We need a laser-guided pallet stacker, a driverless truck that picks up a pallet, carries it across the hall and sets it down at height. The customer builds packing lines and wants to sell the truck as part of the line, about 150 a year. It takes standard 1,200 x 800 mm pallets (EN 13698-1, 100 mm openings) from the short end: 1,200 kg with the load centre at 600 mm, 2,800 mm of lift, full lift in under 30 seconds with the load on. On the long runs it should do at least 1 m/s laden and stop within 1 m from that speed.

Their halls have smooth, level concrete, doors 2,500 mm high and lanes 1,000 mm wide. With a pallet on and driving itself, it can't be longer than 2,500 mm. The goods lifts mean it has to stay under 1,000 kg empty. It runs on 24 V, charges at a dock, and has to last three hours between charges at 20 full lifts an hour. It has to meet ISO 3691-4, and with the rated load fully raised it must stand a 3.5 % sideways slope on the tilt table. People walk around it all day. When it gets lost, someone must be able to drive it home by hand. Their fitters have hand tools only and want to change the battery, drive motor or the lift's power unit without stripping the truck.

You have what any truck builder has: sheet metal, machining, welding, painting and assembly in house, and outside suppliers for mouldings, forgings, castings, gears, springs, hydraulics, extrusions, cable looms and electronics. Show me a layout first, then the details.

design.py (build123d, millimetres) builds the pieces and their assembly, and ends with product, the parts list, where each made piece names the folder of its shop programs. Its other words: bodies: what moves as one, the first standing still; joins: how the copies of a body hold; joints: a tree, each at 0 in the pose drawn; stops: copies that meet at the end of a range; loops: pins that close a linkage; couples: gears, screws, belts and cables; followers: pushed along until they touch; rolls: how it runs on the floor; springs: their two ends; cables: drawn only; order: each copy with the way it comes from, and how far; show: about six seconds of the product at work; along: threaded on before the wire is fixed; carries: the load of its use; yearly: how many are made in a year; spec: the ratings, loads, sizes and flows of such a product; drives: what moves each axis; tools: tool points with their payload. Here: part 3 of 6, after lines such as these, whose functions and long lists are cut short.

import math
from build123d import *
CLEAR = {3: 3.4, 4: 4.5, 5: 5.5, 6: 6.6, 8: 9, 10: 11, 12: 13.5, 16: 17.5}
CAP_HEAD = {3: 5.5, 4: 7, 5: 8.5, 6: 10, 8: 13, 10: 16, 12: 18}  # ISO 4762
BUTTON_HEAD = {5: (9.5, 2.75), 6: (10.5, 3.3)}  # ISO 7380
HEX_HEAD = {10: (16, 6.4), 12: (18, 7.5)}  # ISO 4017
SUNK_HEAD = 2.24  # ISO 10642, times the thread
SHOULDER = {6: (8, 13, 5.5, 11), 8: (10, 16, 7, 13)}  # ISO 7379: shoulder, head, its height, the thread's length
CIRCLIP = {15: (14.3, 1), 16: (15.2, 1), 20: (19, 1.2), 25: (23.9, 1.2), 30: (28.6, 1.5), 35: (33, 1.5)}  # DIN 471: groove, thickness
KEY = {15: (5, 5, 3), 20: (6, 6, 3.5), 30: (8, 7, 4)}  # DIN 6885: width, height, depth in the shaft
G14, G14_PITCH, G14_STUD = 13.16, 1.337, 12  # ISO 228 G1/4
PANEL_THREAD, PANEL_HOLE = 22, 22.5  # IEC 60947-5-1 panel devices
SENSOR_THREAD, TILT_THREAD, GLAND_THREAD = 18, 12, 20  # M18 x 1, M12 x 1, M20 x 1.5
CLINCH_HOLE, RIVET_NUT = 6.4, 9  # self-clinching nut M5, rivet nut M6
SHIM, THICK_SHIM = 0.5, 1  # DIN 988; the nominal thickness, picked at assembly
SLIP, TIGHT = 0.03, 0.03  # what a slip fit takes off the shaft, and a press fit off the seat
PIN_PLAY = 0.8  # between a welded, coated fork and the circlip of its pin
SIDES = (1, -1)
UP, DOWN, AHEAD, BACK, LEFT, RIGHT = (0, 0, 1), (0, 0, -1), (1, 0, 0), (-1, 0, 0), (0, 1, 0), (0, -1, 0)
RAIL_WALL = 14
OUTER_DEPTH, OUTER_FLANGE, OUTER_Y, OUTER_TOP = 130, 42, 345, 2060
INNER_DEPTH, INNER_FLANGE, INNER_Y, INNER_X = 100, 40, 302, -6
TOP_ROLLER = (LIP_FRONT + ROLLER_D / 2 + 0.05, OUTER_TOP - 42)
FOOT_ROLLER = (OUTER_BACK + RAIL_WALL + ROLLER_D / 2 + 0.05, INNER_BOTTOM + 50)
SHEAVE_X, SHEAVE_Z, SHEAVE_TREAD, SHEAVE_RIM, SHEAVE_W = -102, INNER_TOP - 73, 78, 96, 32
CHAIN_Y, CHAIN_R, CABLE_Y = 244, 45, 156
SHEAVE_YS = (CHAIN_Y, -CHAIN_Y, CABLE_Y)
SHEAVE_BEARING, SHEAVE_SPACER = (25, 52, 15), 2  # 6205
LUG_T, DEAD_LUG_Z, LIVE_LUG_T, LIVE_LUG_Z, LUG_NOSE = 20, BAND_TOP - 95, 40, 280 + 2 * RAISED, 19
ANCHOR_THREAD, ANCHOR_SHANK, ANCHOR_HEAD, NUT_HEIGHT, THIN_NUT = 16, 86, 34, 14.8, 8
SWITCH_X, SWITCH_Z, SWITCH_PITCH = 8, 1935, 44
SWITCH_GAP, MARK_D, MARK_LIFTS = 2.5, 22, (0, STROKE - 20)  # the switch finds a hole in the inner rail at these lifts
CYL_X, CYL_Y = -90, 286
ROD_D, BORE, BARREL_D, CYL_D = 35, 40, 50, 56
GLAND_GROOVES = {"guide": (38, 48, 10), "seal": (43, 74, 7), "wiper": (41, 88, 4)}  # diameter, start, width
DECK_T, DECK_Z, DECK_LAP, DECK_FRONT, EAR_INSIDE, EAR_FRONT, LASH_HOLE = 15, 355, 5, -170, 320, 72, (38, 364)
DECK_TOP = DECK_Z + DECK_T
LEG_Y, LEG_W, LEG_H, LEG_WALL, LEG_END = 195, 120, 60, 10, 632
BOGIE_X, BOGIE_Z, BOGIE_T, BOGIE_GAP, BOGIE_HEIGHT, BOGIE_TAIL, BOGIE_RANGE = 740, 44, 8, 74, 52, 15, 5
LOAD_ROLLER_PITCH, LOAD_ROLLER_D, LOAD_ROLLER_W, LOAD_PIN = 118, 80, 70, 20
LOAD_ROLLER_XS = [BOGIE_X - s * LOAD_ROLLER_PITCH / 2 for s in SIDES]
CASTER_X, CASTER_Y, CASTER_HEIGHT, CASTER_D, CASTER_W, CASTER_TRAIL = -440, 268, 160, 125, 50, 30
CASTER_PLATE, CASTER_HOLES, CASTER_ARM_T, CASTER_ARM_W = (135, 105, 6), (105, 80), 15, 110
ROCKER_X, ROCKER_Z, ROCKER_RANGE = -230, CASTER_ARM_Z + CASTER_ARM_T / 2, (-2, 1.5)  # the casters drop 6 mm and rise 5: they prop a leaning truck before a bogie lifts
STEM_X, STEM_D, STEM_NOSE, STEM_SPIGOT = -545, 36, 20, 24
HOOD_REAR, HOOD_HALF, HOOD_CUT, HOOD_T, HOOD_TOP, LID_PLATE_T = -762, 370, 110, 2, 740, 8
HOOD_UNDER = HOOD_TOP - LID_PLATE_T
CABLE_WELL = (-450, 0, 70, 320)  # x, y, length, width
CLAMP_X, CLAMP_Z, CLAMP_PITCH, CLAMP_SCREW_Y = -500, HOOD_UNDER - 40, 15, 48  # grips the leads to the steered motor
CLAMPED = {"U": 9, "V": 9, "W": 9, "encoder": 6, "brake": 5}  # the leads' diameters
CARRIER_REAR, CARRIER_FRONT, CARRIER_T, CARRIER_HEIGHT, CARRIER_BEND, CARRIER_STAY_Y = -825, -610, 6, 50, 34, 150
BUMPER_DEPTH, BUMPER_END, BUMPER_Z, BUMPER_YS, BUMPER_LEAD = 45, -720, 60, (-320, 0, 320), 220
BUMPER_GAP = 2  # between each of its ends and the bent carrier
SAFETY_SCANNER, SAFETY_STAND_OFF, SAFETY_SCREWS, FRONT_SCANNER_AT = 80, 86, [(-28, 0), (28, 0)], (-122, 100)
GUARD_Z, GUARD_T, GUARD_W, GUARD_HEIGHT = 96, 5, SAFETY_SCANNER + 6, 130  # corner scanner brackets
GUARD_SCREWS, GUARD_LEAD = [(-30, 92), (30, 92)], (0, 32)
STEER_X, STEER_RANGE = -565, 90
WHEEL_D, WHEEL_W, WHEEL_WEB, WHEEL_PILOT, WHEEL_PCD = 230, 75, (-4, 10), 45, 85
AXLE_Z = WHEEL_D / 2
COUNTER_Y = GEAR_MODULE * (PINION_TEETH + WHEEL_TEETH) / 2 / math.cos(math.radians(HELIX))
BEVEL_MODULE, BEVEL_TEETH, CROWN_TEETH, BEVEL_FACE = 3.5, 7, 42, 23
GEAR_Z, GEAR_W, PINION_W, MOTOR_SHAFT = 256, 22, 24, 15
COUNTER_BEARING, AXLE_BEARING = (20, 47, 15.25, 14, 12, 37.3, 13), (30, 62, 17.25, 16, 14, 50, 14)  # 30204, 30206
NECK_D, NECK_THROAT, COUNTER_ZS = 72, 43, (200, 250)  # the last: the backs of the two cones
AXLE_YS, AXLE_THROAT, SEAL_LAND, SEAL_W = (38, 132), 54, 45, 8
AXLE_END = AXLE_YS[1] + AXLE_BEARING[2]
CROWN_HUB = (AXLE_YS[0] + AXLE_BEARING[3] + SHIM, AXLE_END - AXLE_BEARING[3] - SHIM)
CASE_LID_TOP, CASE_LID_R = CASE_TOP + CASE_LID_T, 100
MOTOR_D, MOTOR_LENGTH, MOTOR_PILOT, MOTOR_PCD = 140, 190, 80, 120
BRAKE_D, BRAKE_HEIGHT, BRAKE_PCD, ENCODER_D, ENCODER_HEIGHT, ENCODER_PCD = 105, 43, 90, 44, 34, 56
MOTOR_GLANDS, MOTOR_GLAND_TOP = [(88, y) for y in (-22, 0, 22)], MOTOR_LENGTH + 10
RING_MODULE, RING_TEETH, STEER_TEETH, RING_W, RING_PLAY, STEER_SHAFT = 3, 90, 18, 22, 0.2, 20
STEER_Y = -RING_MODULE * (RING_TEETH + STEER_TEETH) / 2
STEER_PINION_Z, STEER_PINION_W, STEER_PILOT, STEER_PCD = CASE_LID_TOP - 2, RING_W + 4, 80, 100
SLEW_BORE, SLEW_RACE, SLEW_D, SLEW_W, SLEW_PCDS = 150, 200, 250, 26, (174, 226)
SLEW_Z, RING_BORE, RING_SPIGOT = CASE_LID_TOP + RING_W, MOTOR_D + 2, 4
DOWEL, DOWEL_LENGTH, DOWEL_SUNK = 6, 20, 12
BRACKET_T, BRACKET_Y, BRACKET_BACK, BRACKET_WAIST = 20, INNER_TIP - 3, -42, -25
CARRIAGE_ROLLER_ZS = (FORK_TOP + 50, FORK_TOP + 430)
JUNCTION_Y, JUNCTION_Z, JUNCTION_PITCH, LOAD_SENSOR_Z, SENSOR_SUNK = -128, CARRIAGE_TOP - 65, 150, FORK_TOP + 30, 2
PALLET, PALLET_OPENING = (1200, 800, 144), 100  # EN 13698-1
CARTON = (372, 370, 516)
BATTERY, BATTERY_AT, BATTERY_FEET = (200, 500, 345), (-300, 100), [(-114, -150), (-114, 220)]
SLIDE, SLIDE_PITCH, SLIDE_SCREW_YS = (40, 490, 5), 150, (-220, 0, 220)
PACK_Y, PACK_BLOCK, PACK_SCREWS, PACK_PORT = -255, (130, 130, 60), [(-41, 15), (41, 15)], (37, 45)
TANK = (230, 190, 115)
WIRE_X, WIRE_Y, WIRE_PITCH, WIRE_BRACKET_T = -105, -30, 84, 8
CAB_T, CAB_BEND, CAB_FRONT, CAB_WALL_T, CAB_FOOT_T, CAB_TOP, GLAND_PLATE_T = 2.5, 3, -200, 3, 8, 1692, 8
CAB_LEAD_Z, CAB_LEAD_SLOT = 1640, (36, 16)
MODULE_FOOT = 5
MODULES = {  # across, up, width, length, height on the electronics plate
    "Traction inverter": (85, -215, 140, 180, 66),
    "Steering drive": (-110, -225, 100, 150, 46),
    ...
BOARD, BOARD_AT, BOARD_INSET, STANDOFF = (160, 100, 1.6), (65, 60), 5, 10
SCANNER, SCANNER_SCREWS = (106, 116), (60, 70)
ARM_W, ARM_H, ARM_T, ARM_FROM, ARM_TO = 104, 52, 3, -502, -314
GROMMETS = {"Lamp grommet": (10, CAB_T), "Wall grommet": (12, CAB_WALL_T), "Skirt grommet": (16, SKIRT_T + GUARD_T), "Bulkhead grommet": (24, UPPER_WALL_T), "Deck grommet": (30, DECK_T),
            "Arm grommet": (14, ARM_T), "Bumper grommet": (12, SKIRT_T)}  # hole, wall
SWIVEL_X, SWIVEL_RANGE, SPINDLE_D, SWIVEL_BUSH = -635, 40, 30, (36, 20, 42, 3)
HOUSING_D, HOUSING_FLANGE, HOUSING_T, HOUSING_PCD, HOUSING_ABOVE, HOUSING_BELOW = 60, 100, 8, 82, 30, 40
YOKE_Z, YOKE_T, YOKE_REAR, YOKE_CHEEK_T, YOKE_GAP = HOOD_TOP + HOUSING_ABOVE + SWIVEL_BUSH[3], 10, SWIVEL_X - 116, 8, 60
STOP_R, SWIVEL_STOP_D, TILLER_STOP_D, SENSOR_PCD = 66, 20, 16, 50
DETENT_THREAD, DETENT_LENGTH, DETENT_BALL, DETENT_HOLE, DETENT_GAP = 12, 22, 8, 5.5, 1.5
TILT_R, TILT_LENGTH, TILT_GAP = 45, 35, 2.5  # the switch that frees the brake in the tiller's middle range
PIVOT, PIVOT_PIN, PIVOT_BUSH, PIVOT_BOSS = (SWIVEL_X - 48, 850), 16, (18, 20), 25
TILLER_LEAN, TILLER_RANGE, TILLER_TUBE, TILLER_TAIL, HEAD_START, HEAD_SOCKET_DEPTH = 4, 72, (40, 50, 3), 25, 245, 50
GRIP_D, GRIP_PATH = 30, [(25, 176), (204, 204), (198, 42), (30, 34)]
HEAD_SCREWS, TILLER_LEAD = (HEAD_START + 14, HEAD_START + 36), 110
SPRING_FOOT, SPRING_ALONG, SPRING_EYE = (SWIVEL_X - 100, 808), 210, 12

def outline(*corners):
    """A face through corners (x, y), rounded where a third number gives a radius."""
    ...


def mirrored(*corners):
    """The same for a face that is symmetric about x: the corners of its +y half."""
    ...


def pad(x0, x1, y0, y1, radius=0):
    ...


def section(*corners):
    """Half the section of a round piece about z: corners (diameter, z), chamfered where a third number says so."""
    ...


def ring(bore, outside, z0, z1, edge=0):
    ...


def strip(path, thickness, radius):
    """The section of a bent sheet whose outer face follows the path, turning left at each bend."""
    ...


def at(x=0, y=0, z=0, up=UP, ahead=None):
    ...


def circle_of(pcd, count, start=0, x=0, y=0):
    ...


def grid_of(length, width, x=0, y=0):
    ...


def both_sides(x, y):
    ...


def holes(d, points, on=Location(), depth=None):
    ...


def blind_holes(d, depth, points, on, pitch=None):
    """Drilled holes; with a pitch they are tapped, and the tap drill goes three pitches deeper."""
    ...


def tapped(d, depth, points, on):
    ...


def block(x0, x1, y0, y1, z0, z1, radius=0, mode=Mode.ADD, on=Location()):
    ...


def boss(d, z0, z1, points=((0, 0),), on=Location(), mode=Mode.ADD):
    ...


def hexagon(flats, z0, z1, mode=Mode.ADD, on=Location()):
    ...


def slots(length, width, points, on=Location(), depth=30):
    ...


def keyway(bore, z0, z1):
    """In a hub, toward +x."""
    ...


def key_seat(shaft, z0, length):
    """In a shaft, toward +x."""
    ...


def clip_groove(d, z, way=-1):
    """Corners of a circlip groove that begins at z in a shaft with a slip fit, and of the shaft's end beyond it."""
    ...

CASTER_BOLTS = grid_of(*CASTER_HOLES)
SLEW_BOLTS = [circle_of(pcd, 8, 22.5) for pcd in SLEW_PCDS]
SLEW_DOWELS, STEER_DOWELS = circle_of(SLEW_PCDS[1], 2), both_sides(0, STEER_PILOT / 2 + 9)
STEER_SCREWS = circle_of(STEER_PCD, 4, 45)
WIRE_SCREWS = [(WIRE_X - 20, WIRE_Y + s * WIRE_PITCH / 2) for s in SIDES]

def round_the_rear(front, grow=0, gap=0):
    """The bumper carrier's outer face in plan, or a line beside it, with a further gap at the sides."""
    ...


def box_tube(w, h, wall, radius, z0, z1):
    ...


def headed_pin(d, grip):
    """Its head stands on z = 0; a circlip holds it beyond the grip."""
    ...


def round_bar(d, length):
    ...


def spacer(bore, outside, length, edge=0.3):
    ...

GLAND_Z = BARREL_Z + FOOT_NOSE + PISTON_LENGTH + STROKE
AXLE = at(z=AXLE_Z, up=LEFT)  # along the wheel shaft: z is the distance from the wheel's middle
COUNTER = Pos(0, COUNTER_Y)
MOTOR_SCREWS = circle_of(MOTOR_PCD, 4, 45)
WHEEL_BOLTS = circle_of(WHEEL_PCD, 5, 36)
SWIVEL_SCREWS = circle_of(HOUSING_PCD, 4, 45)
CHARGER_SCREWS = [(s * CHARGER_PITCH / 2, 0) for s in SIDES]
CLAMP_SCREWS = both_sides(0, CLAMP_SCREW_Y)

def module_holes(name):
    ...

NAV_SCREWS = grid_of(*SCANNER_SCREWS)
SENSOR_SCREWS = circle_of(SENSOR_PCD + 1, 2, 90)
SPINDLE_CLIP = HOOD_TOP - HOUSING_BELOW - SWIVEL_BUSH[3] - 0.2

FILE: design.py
def on_tiller(along, ahead=0, lowered=0):
    """The place (x, z) of a point of the arm."""
    a = math.radians(TILLER_LEAN + lowered)
    return PIVOT[0] - along * math.sin(a) + ahead * math.cos(a), PIVOT[1] + along * math.cos(a) + ahead * math.sin(a)


TILLER_STOPS = [on_tiller(35, (TILLER_TUBE[0] + TILLER_STOP_D) / 2), on_tiller(48, -(TILLER_TUBE[0] + TILLER_STOP_D) / 2, TILLER_RANGE)]
TILT_AT = on_tiller(TILT_R, 0, TILLER_RANGE / 2)


def make_swivel_housing():
    bore = SWIVEL_BUSH[0]
    with BuildPart() as part:
        revolve(section((bore, -HOUSING_BELOW, 0.5), (HOUSING_D, -HOUSING_BELOW, 1), (HOUSING_D, 0), (HOUSING_FLANGE, 0), (HOUSING_FLANGE, HOUSING_T, 1), (HOUSING_D, HOUSING_T),
                        (HOUSING_D, HOUSING_ABOVE, 1), (bore, HOUSING_ABOVE, 0.5)))
        holes(CLEAR[6], SWIVEL_SCREWS)
        tapped(4, 10, SENSOR_SCREWS, at(z=-HOUSING_BELOW, up=DOWN))
    return part.part


def make_swivel_spindle():
    """Hollow, for the tiller's cable."""
    groove, thickness = CIRCLIP[SPINDLE_D]
    d, clip = SPINDLE_D - 0.06, SPINDLE_CLIP - YOKE_Z
    with BuildPart() as part:
        revolve(section((14, YOKE_T + 5, 1), (d - 3, YOKE_T + 5, 0.5), (d - 3, 0), (d, 0), (d, clip), (groove, clip), (groove, clip - thickness - 0.1), (d, clip - thickness - 0.1), (d, clip - 20, 1), (14, clip - 20, 1)))
    return part.part


def make_yoke_base():
    half = YOKE_GAP / 2 + YOKE_CHEEK_T + 8
    with BuildPart() as part:
        extrude(mirrored((34, half, 30), (YOKE_REAR - SWIVEL_X - 6, half, 10)), YOKE_T)
        holes(SPINDLE_D - 2.5, [(0, 0)])
        holes(SWIVEL_STOP_D + 0.3, [(-STOP_R, 0)])
    return part.part


def yoke_cheek(switch):
    bottom, (x, z) = YOKE_Z + YOKE_T, TILLER_STOPS[0]
    with BuildPart() as part:
        extrude(outline((YOKE_REAR, bottom), (SWIVEL_X + 10, bottom), (x + 18, z + 20, 16), (TILT_AT[0] - 10, z + 20, 20), (YOKE_REAR, TILT_AT[1] - 10, 20)), YOKE_CHEEK_T)
        holes(PIVOT_PIN, [PIVOT])
        holes(TILLER_STOP_D + 0.3, TILLER_STOPS)
        holes(*((TILT_THREAD, [TILT_AT]) if switch else (8, [SPRING_FOOT])))
    return part.part


def make_yoke_cheek():
    return yoke_cheek(switch=False)


def make_switch_cheek():
    return yoke_cheek(switch=True)


def make_tiller_stop():
    return round_bar(TILLER_STOP_D, YOKE_GAP + 2 * YOKE_CHEEK_T - 4)


def make_swivel_stop():
    """Tapped through for the detent that keeps the tiller straight."""
    return spacer(DETENT_THREAD, SWIVEL_STOP_D, YOKE_Z + YOKE_T - 2 - HOOD_TOP - 2, 0)


def make_tiller_arm():
    depth, width, wall = TILLER_TUBE
    with BuildPart() as part:
        box_tube(depth, width, wall, 2 * wall, -TILLER_TAIL, HEAD_START + HEAD_SOCKET_DEPTH)
        holes(PIVOT_BOSS, [(0, 0)], at(up=LEFT))
        holes(GROMMETS["Arm grommet"][0], [(0, 0)], at(depth / 2, 0, TILLER_LEAD, AHEAD), 5)
        holes(RIVET_NUT, [(0, z) for z in HEAD_SCREWS], at(depth / 2, 0, 0, AHEAD), 5)
        holes(CLEAR[8], [(0, 0)], at(0, width / 2, SPRING_ALONG, LEFT), 5)  # under the spring's boss
    return part.part


def make_pivot_boss():
    return spacer(PIVOT_BUSH[0], PIVOT_BOSS - 0.2, YOKE_GAP - 1, 0.5)


def make_spring_boss():
    return spacer(8, 18, YOKE_GAP / 2 + YOKE_CHEEK_T - TILLER_TUBE[1] / 2, 0)


PIVOT_PIN_GRIP = YOKE_GAP + 2 * YOKE_CHEEK_T + PIN_PLAY


def make_pivot_pin():
    return headed_pin(PIVOT_PIN, PIVOT_PIN_GRIP)


# ================================================================ standard parts
def shank(d, length):
    return [(d, 0), (d, -length, 0.1 * d), (0, -length)]


def cap_screw(d, length):
    with BuildPart() as part:
        revolve(section((0, d), (CAP_HEAD[d], d, 0.08 * d), (CAP_HEAD[d], 0), *shank(d, length)))
        hexagon(0.8 * d, 0.45 * d, d, Mode.SUBTRACT)
    return part.part


def button_screw(d, length):
    head, height = BUTTON_HEAD[d]
    with BuildPart() as part:
        revolve(section((0, height), (0.45 * head, height), (0.88 * head, 0.42 * height), (head, 0.15 * height), (head, 0), *shank(d, length)))
        hexagon(0.6 * d, 0.3 * height, height, Mode.SUBTRACT)
    return part.part


def hex_bolt(d, length):
    with BuildPart() as part:
        revolve(section((0, 0), *shank(d, length)))
        hexagon(HEX_HEAD[d][0], 0, HEX_HEAD[d][1])
    return part.part


def sunk_screw(d, length):
    with BuildPart() as part:
        revolve(section((0, 0), (SUNK_HEAD * d, 0), (d, (1 - SUNK_HEAD) * d / 2), *shank(d, length)[1:]))
        hexagon(0.6 * d, -0.4 * d, 0, Mode.SUBTRACT)
    return part.part


def nut(d, flats, height):
    with BuildPart() as part:
        hexagon(flats, 0, height)
        holes(d, [(0, 0)])
    return part.part


def dowel():
    with BuildPart() as part:
        revolve(section((0, 0), (DOWEL, 0, 0.8), (DOWEL, DOWEL_LENGTH, 0.8), (0, DOWEL_LENGTH)))
    return part.part


def circlip(shaft):
    groove, thickness = CIRCLIP[shaft]
    with BuildPart() as part:
        revolve(ring(groove, groove + 0.12 * shaft + 1.8, 0, thickness))
        block(0, shaft, -1, 1, 0, thickness, mode=Mode.SUBTRACT)
    return part.part


def parallel_key(shaft, length):
    """Lies in its seat, toward +x of the shaft's axis, from z = 0."""
    width, height, sunk = KEY[shaft]
    with BuildPart() as part:
        with BuildSketch(Plane(at(shaft / 2 - sunk, 0, length / 2, AHEAD, UP))):
            SlotOverall(length - 0.04, width - 0.02)
        extrude(amount=height)
    return part.part


def grommet(hole, wall):
    """The wall lies under z = 0."""
    with BuildPart() as part:
        revolve(section((hole - 4.5, 2), (hole + 5, 2, 1), (hole + 5, 0), (hole, 0), (hole, -wall), (hole + 1.6, -wall), (hole - 1, -wall - 2.5), (hole - 4.5, -wall - 2.5)))
    return part.part


def slot_grommet():
    length, width = CAB_LEAD_SLOT
    with BuildPart() as part:
        for grow, z, height in ((5, 0, 2), (0, -CAB_WALL_T, CAB_WALL_T), (1.2, -CAB_WALL_T - 2, 2)):
            with BuildSketch(Plane.XY.offset(z)):
                SlotOverall(length + grow, width + grow)
            extrude(amount=height)
        slots(length - 5, width - 5, [(0, 0)])
    return part.part


def well_edging():
    """The cabinet's foot and the top plate lie under z = 0."""
    _, _, length, width = CABLE_WELL
    under = -CAB_FOOT_T - LID_PLATE_T
    with BuildPart() as part:
        for grow, z0, z1, mode in ((4, 0, 2, Mode.ADD), (0, under, 0, Mode.ADD), (0.8, under - 2, under, Mode.ADD), (-2.5, under - 2, 2, Mode.SUBTRACT)):
            block(-length / 2 - grow, length / 2 + grow, -width / 2 - grow, width / 2 + grow, z0, z1, 25 + grow, mode)
    return part.part


def rivet_nut():
    """Flush, as set: it bulges behind the wall."""
    wall = -TILLER_TUBE[2]
    return turned((6, 0), (RIVET_NUT, 0), (RIVET_NUT, wall), (12, wall), (12, wall - 2, 0.8), (RIVET_NUT, wall - 2), (RIVET_NUT, -12, 0.5), (6, -12))


def clinch_nut():
    return turned((5, 2), (8.7, 2), (8.7, 0), (CLINCH_HOLE, 0), (CLINCH_HOLE, -0.9), (5, -0.9))


def o_ring(bore, cord):
    with BuildPart() as part:
        Torus((bore + cord) / 2, cord / 2)
    return part.part


def turned(*corners):
    with BuildPart() as part:
        revolve(section(*corners))
    return part.part


def raceway(bearing, z):
    _, _, width, _, _, small, angle = bearing
    return small + 2 * (width - z) * math.tan(math.radians(angle))


def taper_cone(bearing):
    """With its rollers; its back on z = 0."""
    bore, outside, width, cone, cup, *_ = bearing
    return turned((bore, 0, 0.5), (bore + 0.4 * (outside - bore), 0), (raceway(bearing, width - cup) - 0.1, width - cup), (raceway(bearing, cone) - 0.1, cone), (bore, cone, 0.5))


def taper_cup(bearing):
    _, outside, width, _, cup, *_ = bearing
    return turned((raceway(bearing, width - cup), width - cup), (outside, width - cup, 0.3), (outside, width, 0.5), (raceway(bearing, width), width))


def guide_ring():
    outside, _, width = GLAND_GROOVES["guide"]
    with BuildPart() as part:
        revolve(ring(ROD_D + 0.06, outside, 0, width))
        block(0, outside, -1, 1, 0, width, mode=Mode.SUBTRACT)
    return part.part


def flanged_bush():
    outside, length, flange, thickness = SWIVEL_BUSH
    return turned((SPINDLE_D, thickness, 0.5), (flange, thickness), (flange, 0), (outside + 0.03, 0), (outside + 0.03, thickness - length, 0.5), (SPINDLE_D, thickness - length))


def shoulder_screw(d, length):
    shoulder, head, height, threaded = SHOULDER[d]
    with BuildPart() as part:
        revolve(section((0, length + height), (head, length + height, 0.6), (head, length), (shoulder - 0.04, length), (shoulder - 0.04, 0), *shank(d, threaded)))
        hexagon(shoulder / 2, length + height - 4, length + height, Mode.SUBTRACT)
    return part.part


SOCKET_FLOOR = 4


def socket(on, d=14):
    """A keyed round socket for a lead's plug, on a face of a bought unit."""
    boss(d, -2, 12, on=on)
    boss(d - 5, SOCKET_FLOOR, 12, on=on, mode=Mode.SUBTRACT)
    block(d / 2 - 3.3, d / 2 - 2, -1, 1, SOCKET_FLOOR, 12, on=on)


def standoff():
    with BuildPart() as part:
        revolve(section((0, 0), *shank(3, 6)))
        hexagon(5.5, 0, STANDOFF)
        boss(3, STANDOFF - 7, STANDOFF, mode=Mode.SUBTRACT)
    return part.part


# ================================================================ bought units: running gear
def load_roller_tyre():
    half = LOAD_ROLLER_W / 2
    return turned((29.1, -half), (47, -half), (47, -half - 1), (56, -half - 1), (56, -half), (LOAD_ROLLER_D, -half, 3), (LOAD_ROLLER_D, half, 3), (56, half), (56, half + 1), (47, half + 1), (47, half), (29.1, half))


def caster_plate():
    length, width, thickness = CASTER_PLATE
    with BuildPart() as part:
        block(-length / 2, length / 2, -width / 2, width / 2, -thickness, 0, 10)
        boss(84, -16, -thickness)
        holes(CLEAR[10], CASTER_BOLTS)
    return part.part


CASTER_AXLE = (CASTER_TRAIL, 0, CASTER_D / 2 - CASTER_HEIGHT)


def caster_fork():
    x, _, z = CASTER_AXLE
    with BuildPart() as part:
        boss(88, -26, -16.1)
        for y in (-CASTER_W / 2 - 2, CASTER_W / 2 + 7):
            extrude(Plane.XZ.offset(-y) * outline((-30, -24), (32, -24), (x + 24, z - 16, 14), (x - 16, z - 16, 14)), 5)
        boss(20, -CASTER_W / 2 - 9, CASTER_W / 2 + 9, on=at(x, 0, z, LEFT))
    return part.part


def caster_wheel():
    half = CASTER_W / 2
    return turned((20.1, -half - 1.5), (50, -half - 1.5), (56, 8 - half), (96, 8 - half), (100, -half), (CASTER_D, -half, 4), (CASTER_D, half, 4), (100, half), (96, half - 8), (56, half - 8), (50, half + 1.5), (20.1, half + 1.5))


def wheel_centre():
    half, (a, b) = WHEEL_W / 2, WHEEL_WEB
    with BuildPart() as part:
        revolve(section((WHEEL_PILOT, a, 1), (150, a), (160, -half), (180, -half), (180, half), (160, half), (150, b), (WHEEL_PILOT, b, 1)))
        holes(CLEAR[10], WHEEL_BOLTS)
    return part.part


def wheel_tyre():
    return turned((180, -WHEEL_W / 2), (WHEEL_D, -WHEEL_W / 2, 6), (WHEEL_D, WHEEL_W / 2, 6), (180, WHEEL_W / 2))


SLEW_TOP = DECK_Z - SLEW_Z


def slewing_inner_ring():
    with BuildPart() as part:
        revolve(ring(SLEW_BORE, SLEW_RACE - 2, 0, SLEW_W, 1))
        holes(CLEAR[8], SLEW_BOLTS[0])
    return part.part


def slewing_outer_ring():
    with BuildPart() as part:
        revolve(ring(SLEW_RACE - 1.8, SLEW_D, SLEW_TOP - SLEW_W, SLEW_TOP, 1))
        holes(10, SLEW_BOLTS[1])
        holes(DOWEL, SLEW_DOWELS)
    return part.part


# ================================================================ bought units: drives
CROWN_R, BEVEL_R = BEVEL_MODULE * CROWN_TEETH / 2, BEVEL_MODULE * BEVEL_TEETH / 2
BEVEL_TOE = 1 - BEVEL_FACE / CROWN_R
COUNTER_TOP = GEAR_Z + GEAR_W
GEAR_KEY, MOTOR_KEY = 22, 18


def bevel_pinion():
    seat, heel = COUNTER_BEARING[0], AXLE_Z + CROWN_R
    with BuildPart() as part:
        revolve(section((0, AXLE_Z + CROWN_R * BEVEL_TOE), (2 * BEVEL_R * BEVEL_TOE, AXLE_Z + CROWN_R * BEVEL_TOE), (2 * BEVEL_R, heel), (2 * BEVEL_R, heel + 2), (28, heel + 4), (28, COUNTER_ZS[0] - SHIM), (seat, COUNTER_ZS[0] - SHIM),
                        (seat, COUNTER_TOP - 1, 0.5), (16, COUNTER_TOP - 1), (16, COUNTER_TOP + 10, 1), (0, COUNTER_TOP + 10)))
        key_seat(seat, GEAR_Z - 4, GEAR_KEY)
    return part.part


def crown_wheel():
    (start, end), bore = CROWN_HUB, AXLE_BEARING[0] + 0.02
    toe, heel = COUNTER_Y + BEVEL_R * BEVEL_TOE + 0.3, COUNTER_Y + BEVEL_R + 0.3
    with BuildPart() as part:
        revolve(section((bore, start, 1), (42, start), (42, toe - 14), (52, toe + 6), (2 * CROWN_R * BEVEL_TOE - 6, toe + 6), (2 * CROWN_R * BEVEL_TOE, toe), (2 * CROWN_R, heel), (2 * CROWN_R, heel + 12),
                        (110, heel + 18), (42, heel + 18), (42, end), (bore, end, 1)))
        keyway(AXLE_BEARING[0], start, end)
    return part.part


def oil_plug():
    with BuildPart() as part:
        revolve(section((0, 5), (18, 5, 0.5), (18, 0), *shank(G14, G14_STUD)))
        hexagon(6, 0, 5, Mode.SUBTRACT)
    return part.part


def level_plug():
    with BuildPart() as part:
        revolve(section((0, 0), *shank(G14, 10)))
        hexagon(7, -5, 0, Mode.SUBTRACT)
    return part.part


BRAKE_SCREWS, ENCODER_SCREWS = circle_of(BRAKE_PCD, 3, 60), circle_of(ENCODER_PCD, 2, 90)
BRAKE_SOCKET, ENCODER_SOCKET = at(0, BRAKE_D / 2, 26, LEFT), Pos(0, 0, ENCODER_HEIGHT)
PINION_TOP = GEAR_Z + PINION_W - CASE_LID_TOP


def traction_stator():
    """Its flange on z = 0, held down by four tie bolts from the top; the terminal box has a gland for each phase."""
    with BuildPart() as part:
        fins = [c for z in range(62, MOTOR_LENGTH - 26, 10) for c in ((MOTOR_D, z), (MOTOR_D - 10, z), (MOTOR_D - 10, z + 5), (MOTOR_D, z + 5))]
        revolve(section((25.2, -3), (MOTOR_PILOT - 0.04, -3, 0.5), (MOTOR_PILOT - 0.04, 0), (MOTOR_D, 0, 1), *fins, (MOTOR_D, MOTOR_LENGTH, 2), (25.2, MOTOR_LENGTH), (25.2, MOTOR_LENGTH - 22), (76, MOTOR_LENGTH - 22), (76, 26), (25.2, 26)))
        block(56, 104, -36, 36, MOTOR_LENGTH - 60, MOTOR_LENGTH - 6, 6)
        boss(18, MOTOR_LENGTH - 6, MOTOR_GLAND_TOP, MOTOR_GLANDS)
        holes(CLEAR[6], MOTOR_SCREWS)
        tapped(5, 14, BRAKE_SCREWS, Pos(0, 0, MOTOR_LENGTH))
    return part.part


def traction_rotor():
    top = MOTOR_LENGTH + BRAKE_HEIGHT + 22
    with BuildPart() as part:
        revolve(section((0, top), (12, top, 0.5), (12, MOTOR_LENGTH + BRAKE_HEIGHT - 6), (20, MOTOR_LENGTH + BRAKE_HEIGHT - 6, 0.5), (20, MOTOR_LENGTH + 4), (25, MOTOR_LENGTH + 4), (25, MOTOR_LENGTH - 22.5), (40, MOTOR_LENGTH - 22.5), (40, MOTOR_LENGTH - 38), (75, MOTOR_LENGTH - 38),
                        (75, 42), (40, 42), (40, 26.5), (25, 26.5), (25, -6), (21, -6), (21, PINION_TOP), (MOTOR_SHAFT - SLIP, PINION_TOP), *clip_groove(MOTOR_SHAFT, PINION_TOP - PINION_W - 0.1)))
        key_seat(MOTOR_SHAFT, PINION_TOP - MOTOR_KEY - 3, MOTOR_KEY)
    return part.part


def brake_magnet():
    with BuildPart() as part:
        revolve(section((30, 0), (BRAKE_D, 0, 1), (BRAKE_D, BRAKE_HEIGHT, 1), (26, BRAKE_HEIGHT), (26, 14.2), (66, 14.2), (66, 3.8), (30, 3.8)))
        holes(CLEAR[5], BRAKE_SCREWS)
        tapped(4, 10, ENCODER_SCREWS, Pos(0, 0, BRAKE_HEIGHT))
        socket(BRAKE_SOCKET)
    return part.part


def encoder_body():
    with BuildPart() as part:
        revolve(section((18.2, 0), (ENCODER_PCD + 10, 0), (ENCODER_PCD + 10, 3), (ENCODER_D, 3), (ENCODER_D, ENCODER_HEIGHT, 2), (0, ENCODER_HEIGHT), (0, 24), (18.2, 24)))
        holes(CLEAR[4], ENCODER_SCREWS)
        socket(ENCODER_SOCKET)
    return part.part


STEER_SHOULDER, STEER_MOTOR_HEIGHT = STEER_PINION_Z + STEER_PINION_W - DECK_TOP, 230
STEER_SOCKETS = {"motor": at(0, -30, 150, RIGHT), "encoder": Pos(0, 0, STEER_MOTOR_HEIGHT)}


def steering_case():
    with BuildPart() as part:
        block(-45, 45, -57, 57, 0, 10, 6)
        revolve(section((0, -4), (STEER_PILOT - 0.04, -4, 1), (STEER_PILOT - 0.04, 106), (0, 106)))
        block(-30, 30, -30, 30, 106, STEER_MOTOR_HEIGHT - 30, 8)
        boss(56, STEER_MOTOR_HEIGHT - 30, STEER_MOTOR_HEIGHT)
        boss(30.2, -4, 40, mode=Mode.SUBTRACT)
        holes(CLEAR[6], STEER_SCREWS, depth=11)
        holes(DOWEL, STEER_DOWELS, depth=11)
        socket(STEER_SOCKETS["motor"], 18)
        socket(STEER_SOCKETS["encoder"])
    return part.part


def steering_output():
    with BuildPart() as part:
        revolve(section((0, 39.8), (30, 39.8), (30, STEER_SHOULDER, 0.5), (STEER_SHAFT - SLIP, STEER_SHOULDER), *clip_groove(STEER_SHAFT, STEER_SHOULDER - STEER_PINION_W - 0.1)))
        key_seat(STEER_SHAFT, STEER_SHOULDER - GEAR_KEY - 2, GEAR_KEY)
    return part.part


PACK_MOTOR = (-68, 114, 175)  # x, diameter, length
PACK_STUDS = [(s * 22, PACK_BLOCK[2] + PACK_MOTOR[2] - 30) for s in SIDES]
PACK_REAR, VALVE_COIL = PACK_MOTOR[0] - 70, (42, 62)
PACK_BACK = at(-PACK_BLOCK[0], 0, PACK_BLOCK[2] / 2, BACK, RIGHT)
GAUGE_PORT, PRESSURE_SWITCH = (-42, 0), 48


def power_pack():
    """Manifold against the bulkhead, motor above, a flat tank below; lowering valve, relief valve and gauge port behind."""
    depth, width, height = PACK_BLOCK
    x, d, length = PACK_MOTOR
    with BuildPart() as part:
        block(-depth, 0, -width / 2, width / 2, 0, height)
        block(-12 - TANK[0], -12, -TANK[1] / 2, TANK[1] / 2, -TANK[2], 0, 20)
        revolve(Pos(x, 0, height) * section((0, 0), (d, 0), (d, length - 45), (d + 4, length - 45), (d + 4, length, 6), (0, length)), Axis((x, 0, 0), UP))
        boss(12, -30, 0, PACK_STUDS, at(PACK_REAR, 0, 0, BACK, RIGHT))
        boss(36, 0, VALVE_COIL[1], [(VALVE_COIL[0], 0)], PACK_BACK)
        boss(20, 0, 24, on=PACK_BACK)
        revolve(Pos(20 - TANK[0], 0) * section((0, 0), (28, 0), (28, 14), (36, 14), (36, 30, 2), (0, 30)), Axis((20 - TANK[0], 0, 0), UP))  # filler and breather
        tapped(10, 18, PACK_SCREWS, at(up=AHEAD))
        blind_holes(G14, 13, [PACK_PORT], at(up=AHEAD), G14_PITCH)
        blind_holes(G14, 13, [GAUGE_PORT], PACK_BACK, G14_PITCH)
    return part.part

def pressure_switch():
    """On the cylinders' side of the check valve. The empty carriage makes 17 bar there, and the inner mast alone 6."""
    with BuildPart() as part:
        revolve(section((0, PRESSURE_SWITCH), (22, PRESSURE_SWITCH, 2), (22, 0), *shank(G14, G14_STUD)))
        hexagon(24, 0, 12)
        socket(Pos(0, 0, PRESSURE_SWITCH))
    return part.part


TEE_REACH, TEE_ARM = 40, 22
TEE_TURN, HOSE_BEND = 60, 100  # the tee stands aslant, for the bend radius of EN 853 and EN 857


def hose_tee():
    with BuildPart() as part:
        revolve(section((0, 0), *shank(G14, G14_STUD)))
        hexagon(19, 0, 16)
        boss(16, 16, TEE_REACH + 8)
        boss(15, -TEE_ARM, TEE_ARM, on=at(z=TEE_REACH, up=AHEAD))
    return part.part


VALVE_REACH, VALVE_RISE = 30, 26


def burst_valve():
    with BuildPart() as part:
        revolve(section((0, 0), *shank(G14, G14_STUD)))
        hexagon(19, 0, 20)
        boss(18, 20, VALVE_REACH + 9)
        boss(15, 0, VALVE_RISE, on=at(z=VALVE_REACH, up=LEFT))
    return part.part


def bleed_valve():
    with BuildPart() as part:
        revolve(section((0, 16), (5, 16, 1), (5, 7), (6, 7), *shank(6, 6)))
        hexagon(8, 1, 7)
    return part.part


def chain_anchor():
    """z = 0 is the top of its lug; the chain's last link is pinned between its fingers."""
    with BuildPart() as part:
        revolve(Pos(0, 0, 20) * section((0, 0), *shank(ANCHOR_THREAD, ANCHOR_SHANK)))
        block(-9, 9, -13, 13, 20, 20 + ANCHOR_HEAD, 2)
        for y in (-7.5, 2.5):
            block(-9, 9, y, y + 5, 34, 20 + ANCHOR_HEAD, mode=Mode.SUBTRACT)
        boss(5, -13, 13, on=at(z=12 + ANCHOR_HEAD, up=LEFT))
    return part.part


DETENT_Z = HOOD_TOP + math.sqrt(DETENT_BALL ** 2 - DETENT_HOLE ** 2) / 2  # of the ball in its hole


def detent_body():
    """Its mouth on z = 0; it is set from above."""
    with BuildPart() as part:
        revolve(section((DETENT_BALL + 0.1, 0), (DETENT_THREAD, 0, 1), (DETENT_THREAD, DETENT_LENGTH, 1), (0, DETENT_LENGTH), (0, DETENT_BALL), (DETENT_BALL + 0.1, DETENT_BALL)))
        hexagon(6, DETENT_LENGTH - 5, DETENT_LENGTH, Mode.SUBTRACT)
    return part.part


def detent_ball():
    with BuildPart() as part:
        Sphere(DETENT_BALL / 2)
    return part.part


SPRING_Y = YOKE_GAP / 2 + YOKE_CHEEK_T
SPRING_HEAD = on_tiller(SPRING_ALONG)
SPRING_LENGTH = math.dist(SPRING_FOOT, SPRING_HEAD)
SPRING_STROKE = SPRING_LENGTH - math.dist(SPRING_FOOT, on_tiller(SPRING_ALONG, 0, TILLER_RANGE))
SPRING_BODY = 140


def spring_eye():
    boss(18, 0.5 - SPRING_EYE / 2, SPRING_EYE / 2 - 0.5, on=at(up=LEFT))
    holes(10, [(0, 0)], at(up=LEFT))


def gas_spring_tube():
    with BuildPart() as part:
        revolve(section((0, 0), (8, 0), (8, 14), (19, 14, 2), (19, SPRING_BODY, 1), (8.1, SPRING_BODY), (8.1, 30), (0, 30)))
        spring_eye()
    return part.part


def gas_spring_rod():
    with BuildPart() as part:
        boss(8, 0, SPRING_LENGTH - SPRING_BODY + 30)
        spring_eye()
    return part.part


# ================================================================ bought units: electrics
BATTERY_PLUG, PLUG_HEIGHT = (-BATTERY[0] / 2 - 22, -20, 235), 45


def battery():
    length, width, height = BATTERY
    x, y, z = BATTERY_PLUG
    end = at(0, width / 2, 130, LEFT)
    with BuildPart() as part:
        block(-length / 2, length / 2, -width / 2, width / 2, 0, height - 30, 6)
        block(-length / 2 - 2, length / 2 + 2, -width / 2 - 2, width / 2 + 2, height - 30, height, 8)
        for a, b in BATTERY_FEET:
            block(a - 12, -length / 2, b - 20, b + 20, -SLIDE[2], 4 - SLIDE[2])
            block(-length / 2 - 4, -length / 2, b - 20, b + 20, -SLIDE[2], 40)
        holes(CLEAR[8], BATTERY_FEET, depth=6)
        block(-70, 70, -45, 45, 0, 12, 20, on=end)  # the pull handle, folded flat
        block(-58, 58, -33, 33, 0, 12, 8, Mode.SUBTRACT, end)
        block(x - 18, -length / 2, y - 42, y + 42, z - 60, z)
        block(x - 11, x + 11, y - 35, y + 35, z - 20, z, 5, Mode.SUBTRACT)
    return part.part


def battery_plug():
    with BuildPart() as part:
        block(-15, 15, -40, 40, 0, PLUG_HEIGHT, 5)
        block(-11.02, 11.02, -35.02, 35.02, -20, 0, 5)
    return part.part


def module(name):
    """A sealed unit on a foot, with its terminals and keyed sockets on the front."""
    _, _, width, length, height = MODULES[name]
    with BuildPart() as part:
        block(-width / 2, width / 2, -length / 2, length / 2, 0, MODULE_FOOT, 4)
        if "contactor" in name:
            boss(width - 8, MODULE_FOOT, height - 22)
            block(-width / 2, width / 2, -22, 22, height - 22, height - 8, 4)
        else:
            block(-width / 2, width / 2, 14 - length / 2, length / 2 - 14, MODULE_FOOT, height - 8, 5)
        for x, y, d in TERMINALS[name].values():
            boss(d + 3, height - 8, height, [(x, y)])
        holes(CLEAR[5], module_holes(name), depth=MODULE_FOOT + 1)
    return part.part


def row(names, y, pitch, d):
    return {name: ((k - (len(names) - 1) / 2) * pitch, y, d) for k, name in enumerate(names)}


TERMINALS = {
    "Traction inverter": row(["U", "V", "W"], -55, 30, 10) | row(["minus", "plus"], 5, 70, 12) | row(["key", "torque off", "can", "encoder", "encoder out"], 55, 25, 8),
    "Steering drive": row(["motor", "encoder"], -42, 36, 9) | row(["torque off", "encoder out", "key"], -3, 30, 8) | row(["minus", "can", "plus"], 36, 30, 8),
    "Main contactor": row(["in", "out"], 6, 34, 12) | row(["coil", "mirror"], -14, 20, 5),
    "Pump contactor": row(["out", "in"], 6, 34, 12) | row(["coil", "mirror"], -14, 20, 5),
    "Charge contactor": row(["in", "out"], 6, 34, 12) | row(["coil"], -14, 0, 5),
    "Fuse holder": row(["in", "out"], -22, 48, 12) | row(["charge", "control", "steering out", "steering in"], 24, 24, 8),
    "Converter": row(["in", "key"], -44, 36, 8) | row(["safety", "computer", "switch", "board"], 44, 20, 7),
    "Safety controller": row(["left", "right", "front", "bumper", "tilt", "slack", "height"], -38, 18, 7)
    | row(["power", "pump mirror", "steering off", "traction off", "brake", "main coil", "main mirror", "board"], 0, 18, 7)
    | row(["stop 1", "stop 2", "stop 3", "reset", "angle", "speed", "network"], 38, 18, 7),
    "Computer": row(["power", "network", "can", "tiller"], -30, 28, 8) | row(["aerial 1", "display", "aerial 2"], 30, 40, 8),
    "Network switch": row(["power", "safety", "computer", "scanner", "camera"], 0, 22, 8),
}
SENSOR_LENGTH = 78


def barrel_sensor(d, length):
    """Its face on z = 0, looking along -z."""
    with BuildPart() as part:
        revolve(section((0, 0), (d, 0, 1), (d, length - 10), (d - 6, length - 10), (d - 6, length), (0, length)))
    return part.part


WIRE_HEIGHT = 84


def draw_wire():
    """The wire leaves on the z axis."""
    with BuildPart() as part:
        block(-50, 10, -WIRE_PITCH / 2 - 8, WIRE_PITCH / 2 + 8, 0, 4, 4)
        block(-54, 14, -26, 26, 4, WIRE_HEIGHT - 10, 6)
        boss(12, WIRE_HEIGHT - 10, WIRE_HEIGHT)
        holes(CLEAR[5], [(x - WIRE_X, y - WIRE_Y) for x, y in WIRE_SCREWS], depth=5)
    return part.part


def eye_bolt(d):
    """DIN 580: M6 and M8 share their eye."""
    with BuildPart() as part:
        revolve(section((0, 6), (20, 6, 1.5), (20, 0), *shank(d, 13)))
        with Locations(at(z=18.2, up=AHEAD)):
            Torus(14, 4)
    return part.part


def limit_switch():
    """Inductive; its nose reaches through the outer rail to the inner rail's web."""
    with BuildPart() as part:
        block(-16, 16, -SWITCH_PITCH / 2 - 7, SWITCH_PITCH / 2 + 7, 0, 4, 3)
        block(-16, 16, -15, 15, 4, 34, 4)
        boss(12, INNER_Y + SWITCH_GAP - OUTER_Y, 0)
        holes(CLEAR[5], both_sides(0, SWITCH_PITCH / 2), depth=5)
    return part.part


def junction_box():
    half = JUNCTION_PITCH / 2
    with BuildPart() as part:
        block(-half - 8, half + 8, -20, 20, 0, 4, 4)
        block(8 - half, half - 8, -40, 40, 0, 55, 6)
        holes(CLEAR[5], [(s * half, 0) for s in SIDES], depth=5)
    return part.part


PANEL_DEPTH, PANEL_NUT = 34, 7


def panel_device(*head):
    """For a 22 mm hole; head: its outline in front of the panel, from the top down."""
    return turned((0, head[0][1]), *head, *shank(PANEL_THREAD, PANEL_DEPTH))


def key_switch():
    with BuildPart() as part:
        add(panel_device((22, 16, 1), (22, 10), (29, 10, 1), (29, 0)))
        block(-1.2, 1.2, -10, 10, 16, 38)
    return part.part


def display():
    with BuildPart() as part:
        revolve(section((0, 0), *shank(PANEL_THREAD, PANEL_DEPTH)))
        block(-82, 82, -65, 65, 0, 18, 8)
        block(-60, 60, -45, 45, 17, 18, 2, Mode.SUBTRACT)
    return part.part


def domed(d, height, collar):
    with BuildPart() as part:
        add(panel_device((d - 6, height), (d - 2, collar), (d, collar), (d, 0)))
        fillet(part.edges().sort_by(Axis.Z)[-1], d / 4)
    return part.part


def beacon(d, height, collar):
    """Its lens is fluted."""
    with BuildPart() as part:
        add(domed(d, height, collar))
        boss(5, collar + 2, height, circle_of(d - 3, 12), mode=Mode.SUBTRACT)
        revolve(ring(16, 19, height - 1, height), mode=Mode.SUBTRACT)
    return part.part


def aerial(d, height, collar):
    with BuildPart() as part:
        add(domed(d, height, collar))
        revolve(ring(20, 24, height - 1.5, height), mode=Mode.SUBTRACT)
    return part.part


GLAND_TALL = 30


def cable_gland():
    with BuildPart() as part:
        revolve(section((0, GLAND_TALL), (24, GLAND_TALL, 4), (24, 0), *shank(GLAND_THREAD, 9)))
        hexagon(30, 0, 5)
        hexagon(27, 11, 23)
        holes(15, [(0, 0)])
    return part.part


def navigation_scanner():
    """A square foot, a window all round, a cap; its two sockets look aft."""
    width, height = SCANNER
    with BuildPart() as part:
        block(-width / 2, width / 2, -width / 2, width / 2, 0, 46, 28)
        fillet(part.edges().group_by(Axis.Z)[-1], 6)
        revolve(section((0, 46), (82, 46), (72, height - 24), (0, height - 24)))
        block(-43, 43, -43, 43, height - 24, height, 26)
        fillet(part.edges().group_by(Axis.Z)[-1], 8)
        boss(14, 0, 14, both_sides(20, 22), at(-width / 2, 0, 0, BACK, UP))
        tapped(5, 10, NAV_SCREWS, at(up=DOWN))
    return part.part


def camera():
    """Looks along +z; it tilts about y."""
    half = ARM_W / 2 - ARM_T
    with BuildPart() as part:
        block(-18, 18, -half, half, -28, 18)
        block(-32, 32, 1 - half, half - 1, 18, 28, 6)
        revolve(section((0, 28), (54, 28), (58, 46), (78, 54), (78, 76, 2), (68, 76), (64, 70), (0, 70)))
        for s in SIDES:
            tapped(6, 12, [(0, 0)], at(0, s * half, 0, (0, s, 0)))
    return part.part


SAFETY_SOCKET = at(0, SAFETY_SCANNER / 2, GUARD_LEAD[1] - GUARD_T, LEFT)


def safety_scanner():
    half = SAFETY_SCANNER / 2
    with BuildPart() as part:
        block(-half, half, -half, half, 0, 48, 36)
        revolve(section((0, 48), (58, 48), (74, 86), (78, 86), (78, 98, 3), (0, 98)))
        tapped(5, 12, SAFETY_SCREWS, at(up=DOWN))
        socket(SAFETY_SOCKET)
    return part.part


BUMPER_FACE = at(CARRIER_REAR, up=BACK)


def bumper():
    """A foam contact bumper on a rail, round both rear corners."""
    screws = [(y, 0) for y in BUMPER_YS]
    with BuildPart() as part:
        extrude(strip(round_the_rear(BUMPER_END, BUMPER_DEPTH, BUMPER_GAP), BUMPER_DEPTH, CARRIER_BEND + CARRIER_T), CARRIER_HEIGHT / 2 - 1, both=True)
        boss(CLEAR[5], 0, 6, screws, BUMPER_FACE, Mode.SUBTRACT)
        boss(12, 6, BUMPER_DEPTH, screws, BUMPER_FACE, Mode.SUBTRACT)
        boss(16, 0, 3, [(BUMPER_LEAD, 0)], BUMPER_FACE, Mode.SUBTRACT)  # where its lead leaves
    return part.part


CLAMP_YS = {name: (k - (len(CLAMPED) - 1) / 2) * CLAMP_PITCH for k, name in enumerate(CLAMPED)}


def lead_clamp():
    """Its foot on z = 0; it hangs under the top plate."""
    drop, half = HOOD_UNDER - CLAMP_Z, len(CLAMPED) * CLAMP_PITCH / 2 + 2
    with BuildPart() as part:
        block(-8, 8, -CLAMP_SCREW_Y - 8, CLAMP_SCREW_Y + 8, -5, 0, 4)
        block(-8, 8, -half, half, -drop - 10, -5, 3)
        for name, d in CLAMPED.items():
            holes(d, [(CLAMP_YS[name], -drop)], at(up=AHEAD))
        holes(CLEAR[5], CLAMP_SCREWS, depth=6)
    return part.part


def charging_socket():
    with BuildPart() as part:
        block(-45, 45, -22, 22, 0, 5, 4)
        block(-31, 31, -22, 22, 5, 26, 4)
        boss(10, 12, 26, [(s * 14, 0) for s in SIDES], mode=Mode.SUBTRACT)
        holes(CLEAR[5], CHARGER_SCREWS)
    return part.part


ANGLE_SENSOR = 26


def angle_sensor():
    with BuildPart() as part:
        revolve(section((45, 0), (HOUSING_D + 2, 0), (HOUSING_D + 2, ANGLE_SENSOR, 1), (SPINDLE_D + 0.4, ANGLE_SENSOR), (SPINDLE_D + 0.4, 8), (45, 8)))
        holes(CLEAR[4], SENSOR_SCREWS)
    return part.part


HEAD_ROWS = [(0, 58, 68, 14), (40, 62, 92, 18), (95, 72, 124, 24), (140, 72, 108, 24), (185, 62, 82, 20), (236, 54, 80, 18)]  # z, deep, wide, corner
HEAD_SEAT, PADDLE_Z = 26, 220


def tiller_head():
    """A moulded core with a loop grip on each side; z runs up the arm from the mouth of its socket."""
    depth, width, wall = TILLER_TUBE
    with BuildPart() as part:
        loft([Pos(0, 0, z) * pad(-deep / 2, deep / 2, -wide / 2, wide / 2, corner) for z, deep, wide, corner in HEAD_ROWS])
        for s in SIDES:
            with BuildLine(mode=Mode.PRIVATE) as path:
                FilletPolyline(*[(0, s * y, z) for y, z in GRIP_PATH], radius=24)
            with BuildSketch(Plane(path.wire() @ 0, z_dir=path.wire() % 0)):
                Circle(GRIP_D / 2)
            sweep(path=path.wire())
        boss(20, 0, 40, grid_of(52, 30, 0, 112), at(up=AHEAD))  # lift, lower, horn and crawl buttons
        block(-depth / 2 - 0.1, depth / 2 + 0.1, -width / 2 - 0.1, width / 2 + 0.1, 0, HEAD_SOCKET_DEPTH, 2 * wall, Mode.SUBTRACT)
        for s in SIDES:
            boss(12, -12, 6, on=at(0, s * HEAD_ROWS[-1][2] / 2, PADDLE_Z, (0, s, 0)), mode=Mode.SUBTRACT)
        screws = [(0, z - HEAD_START) for z in HEAD_SCREWS]
        boss(CLEAR[6], 0, 50, screws, at(up=AHEAD), Mode.SUBTRACT)
        boss(12, HEAD_SEAT, 50, screws, at(up=AHEAD), Mode.SUBTRACT)
    return part.part


def travel_paddle():
    """Turns about z on the side of the head."""
    with BuildPart() as part:
        boss(12, -12, 6)
        extrude(Pos(0, 0, 6) * outline((-32, -6, 6), (0, -17, 12), (32, -6, 6), (32, 8, 6), (0, 18, 14), (-32, 8, 6)), 44)
        fillet(part.edges().group_by(Axis.Z)[-1], 4)
    return part.part


def belly_button():
    with BuildPart() as part:
        block(-25, 25, -36, 36, 0, 18, 16)
        fillet(part.edges().group_by(Axis.Z)[-1], 10)
    return part.part


# ================================================================ the load
def pallet():
    length, width, height = PALLET
    with BuildPart() as part:
        for y, wide in ((50 - width / 2, 100), (0, 145), (width / 2 - 50, 100)):
            block(0, length, y - wide / 2, y + wide / 2, 0, 22)
            block(0, length, y - wide / 2, y + wide / 2, height - 22, height)
            for x in (0, (length - 145) / 2, length - 145):
                block(x, x + 145, y - wide / 2, y + wide / 2, 22, PALLET_OPENING)
        for x in (0, (length - 145) / 2, length - 145):
            block(x, x + 145, -width / 2, width / 2, PALLET_OPENING, height - 22)
        for s in SIDES:
            block(0, length, s * 186 - 50, s * 186 + 50, height - 22, height)
    return part.part


def carton():
    length, width, height = CARTON
    with BuildPart() as part:
        block(-length / 2, length / 2, -width / 2, width / 2, 0, height)
        block(4 - length / 2, length / 2 - 4, 4 - width / 2, width / 2 - 4, 4, height - 4, mode=Mode.SUBTRACT)
        block(-0.5, 0.5, 4 - width / 2, width / 2 - 4, height - 4, height, mode=Mode.SUBTRACT)  # where the flaps meet
    return part.part


# ================================================================ screws: standard, thread, length
SCREWS = {
    "Caster screw": ("ISO4762", 10, 20),
    "Stem bolt": ("ISO4017", 12, 20),
    "Cover screw": ("ISO4762", 6, 20),
    "Shaft bolt": ("ISO4017", 12, 25),
    "Wheel bolt": ("ISO4017", 10, 25),
    "Retainer screw": ("ISO7380", 5, 12),
    "Lid screw": ("ISO10642", 8, 30),
    "Motor screw": ("ISO4762", 6, 200),
    "Brake screw": ("ISO4762", 5, 55),
    "Encoder screw": ("ISO4762", 4, 10),
    "Inner ring screw": ("ISO4762", 8, 60),
    "Outer ring screw": ("ISO4762", 10, 35),
    "Steering screw": ("ISO4762", 6, 20),
    "Piston screw": ("ISO4762", 12, 45),
    "Foot bolt": ("ISO4017", 12, 20),
    "Rod screw": ("ISO4762", 12, 45),
    "Top pin screw": ("ISO7380", 6, 16),
    "Pad screw": ("ISO4762", 6, 25),
    "Guide screw": ("ISO4762", 5, 16),
    "Carriage stop screw": ("ISO4762", 12, 12),
    "Wire bracket screw": ("ISO4762", 6, 20),
    "Junction screw": ("ISO4762", 5, 12),
    "Pack screw": ("ISO4762", 10, 20),
    "Battery screw": ("ISO4762", 8, 16),
    "Slide screw": ("ISO10642", 5, 16),
    "Draw-wire screw": ("ISO4762", 5, 12),
    "Switch screw": ("ISO4762", 5, 12),
    "Guard screw": ("ISO7380", 6, 12),
    "Safety scanner screw": ("ISO4762", 5, 12),
    "Front scanner screw": ("ISO4762", 5, 30),
    "Bumper screw": ("ISO4762", 5, 12),
    "Top plate screw": ("ISO4762", 6, 16),
    "Hood screw": ("ISO7380", 6, 10),
    "Service panel screw": ("ISO7380", 6, 10),
    "Socket screw": ("ISO4762", 5, 12),
    "Clamp screw": ("ISO4762", 5, 12),
    "Cabinet screw": ("ISO4762", 8, 16),
    "Roof screw": ("ISO7380", 5, 8),
    "Clear guard screw": ("ISO7380", 5, 10),
    "Plate screw": ("ISO7380", 6, 12),
    "Module screw": ("ISO4762", 5, 12),
    "Board screw": ("ISO4762", 3, 6),
    "Lamp screw": ("ISO7380", 5, 10),
    "Post screw": ("ISO4762", 6, 12),
    "Scanner plate screw": ("ISO7380", 5, 12),
    "Scanner screw": ("ISO4762", 5, 12),
    "Arm screw": ("ISO4762", 6, 10),
    "Camera screw": ("ISO4762", 6, 12),
    "Housing screw": ("ISO4762", 6, 16),
    "Swivel stop screw": ("ISO4762", 8, 10),
    "Angle sensor screw": ("ISO4762", 4, 35),
    "Head screw": ("ISO7380", 6, 16),
}


def screw(name):
    standard, d, length = SCREWS[name]
    return {"ISO4762": cap_screw, "ISO7380": button_screw, "ISO4017": hex_bolt, "ISO10642": sunk_screw}[standard](d, length)


# ================================================================ where every copy stands
def side_plates(y, thickness, x=0, z=0):
    """A left and a right plate drawn in the side view, from y outward."""
    return [at(x, y + thickness, z, RIGHT), at(x, -y, z, RIGHT)]


def flat_pair(thickness, x=0, y=0, z=0):
    """A plate drawn for the left side, and the same turned over for the right."""
    return [at(x, y, z), at(x, -y, z + thickness, DOWN)]


def outward(x, y, z, way=1):
    return [at(x, s * y, z, (0, s * way, 0)) for s in SIDES]


def upright(x, y, z):
    return [at(x, s * y, z) for s in SIDES]


def on_each(frames, *inner):
    return [frame * place for frame in frames for place in inner]


def rise(z):
    return Pos(0, 0, z)


def flip(z):
    return at(z=z, up=DOWN)


DRIVE = Pos(STEER_X, 0)
DRIVE_AXLE, DRIVE_COUNTER, MOTOR, STEERING = DRIVE * AXLE, DRIVE * COUNTER, DRIVE * rise(CASE_LID_TOP), at(STEER_X, STEER_Y, DECK_TOP, UP, LEFT)
LEG_YS = [s * LEG_Y for s in SIDES]
LOAD_ROLLERS = [place for x in LOAD_ROLLER_XS for place in outward(x, LEG_Y, LOAD_ROLLER_D / 2)]
ROCKERS = outward(BOGIE_X, LEG_Y, BOGIE_Z) + outward(ROCKER_X, CASTER_Y, ROCKER_Z, -1)
STEMS = upright(STEM_X, CASTER_Y, 0)
CASTERS = upright(CASTER_X, CASTER_Y, CASTER_HEIGHT)
CYLINDERS = [at(CYL_X, s * CYL_Y, 0, UP, BACK) for s in SIDES]
GLANDS = on_each(CYLINDERS, rise(GLAND_Z))
TOP_PINS = outward(TOP_ROLLER[0], OUTER_Y, TOP_ROLLER[1])
STUBS = outward(FOOT_ROLLER[0], INNER_Y, FOOT_ROLLER[1]) + [place for z in CARRIAGE_ROLLER_ZS for place in outward(INNER_X, BRACKET_Y, z)]
ROLLERS = STUBS + on_each(TOP_PINS, flip(-RAIL_WALL))
SHEAVES = [at(SHEAVE_X, y, SHEAVE_Z, LEFT if y == CHAIN_Y else RIGHT) for y in SHEAVE_YS]
SHEAVE_BEARINGS = on_each(SHEAVES, rise(SHEAVE_SPACER / 2), flip(-SHEAVE_SPACER / 2))
ANCHOR_LUGS = upright(SHEAVE_X - CHAIN_R, CHAIN_Y, DEAD_LUG_Z) + upright(SHEAVE_X + CHAIN_R, CHAIN_Y, LIVE_LUG_Z)
ANCHORS = on_each(ANCHOR_LUGS[:2], rise(LUG_T)) + on_each(ANCHOR_LUGS[2:], rise(LIVE_LUG_T))
AXLE_BEARINGS = [DRIVE_AXLE * rise(AXLE_YS[0]), DRIVE_AXLE * flip(AXLE_END)]
COUNTER_BEARINGS = [DRIVE_COUNTER * rise(COUNTER_ZS[0]), DRIVE_COUNTER * flip(COUNTER_ZS[1])]
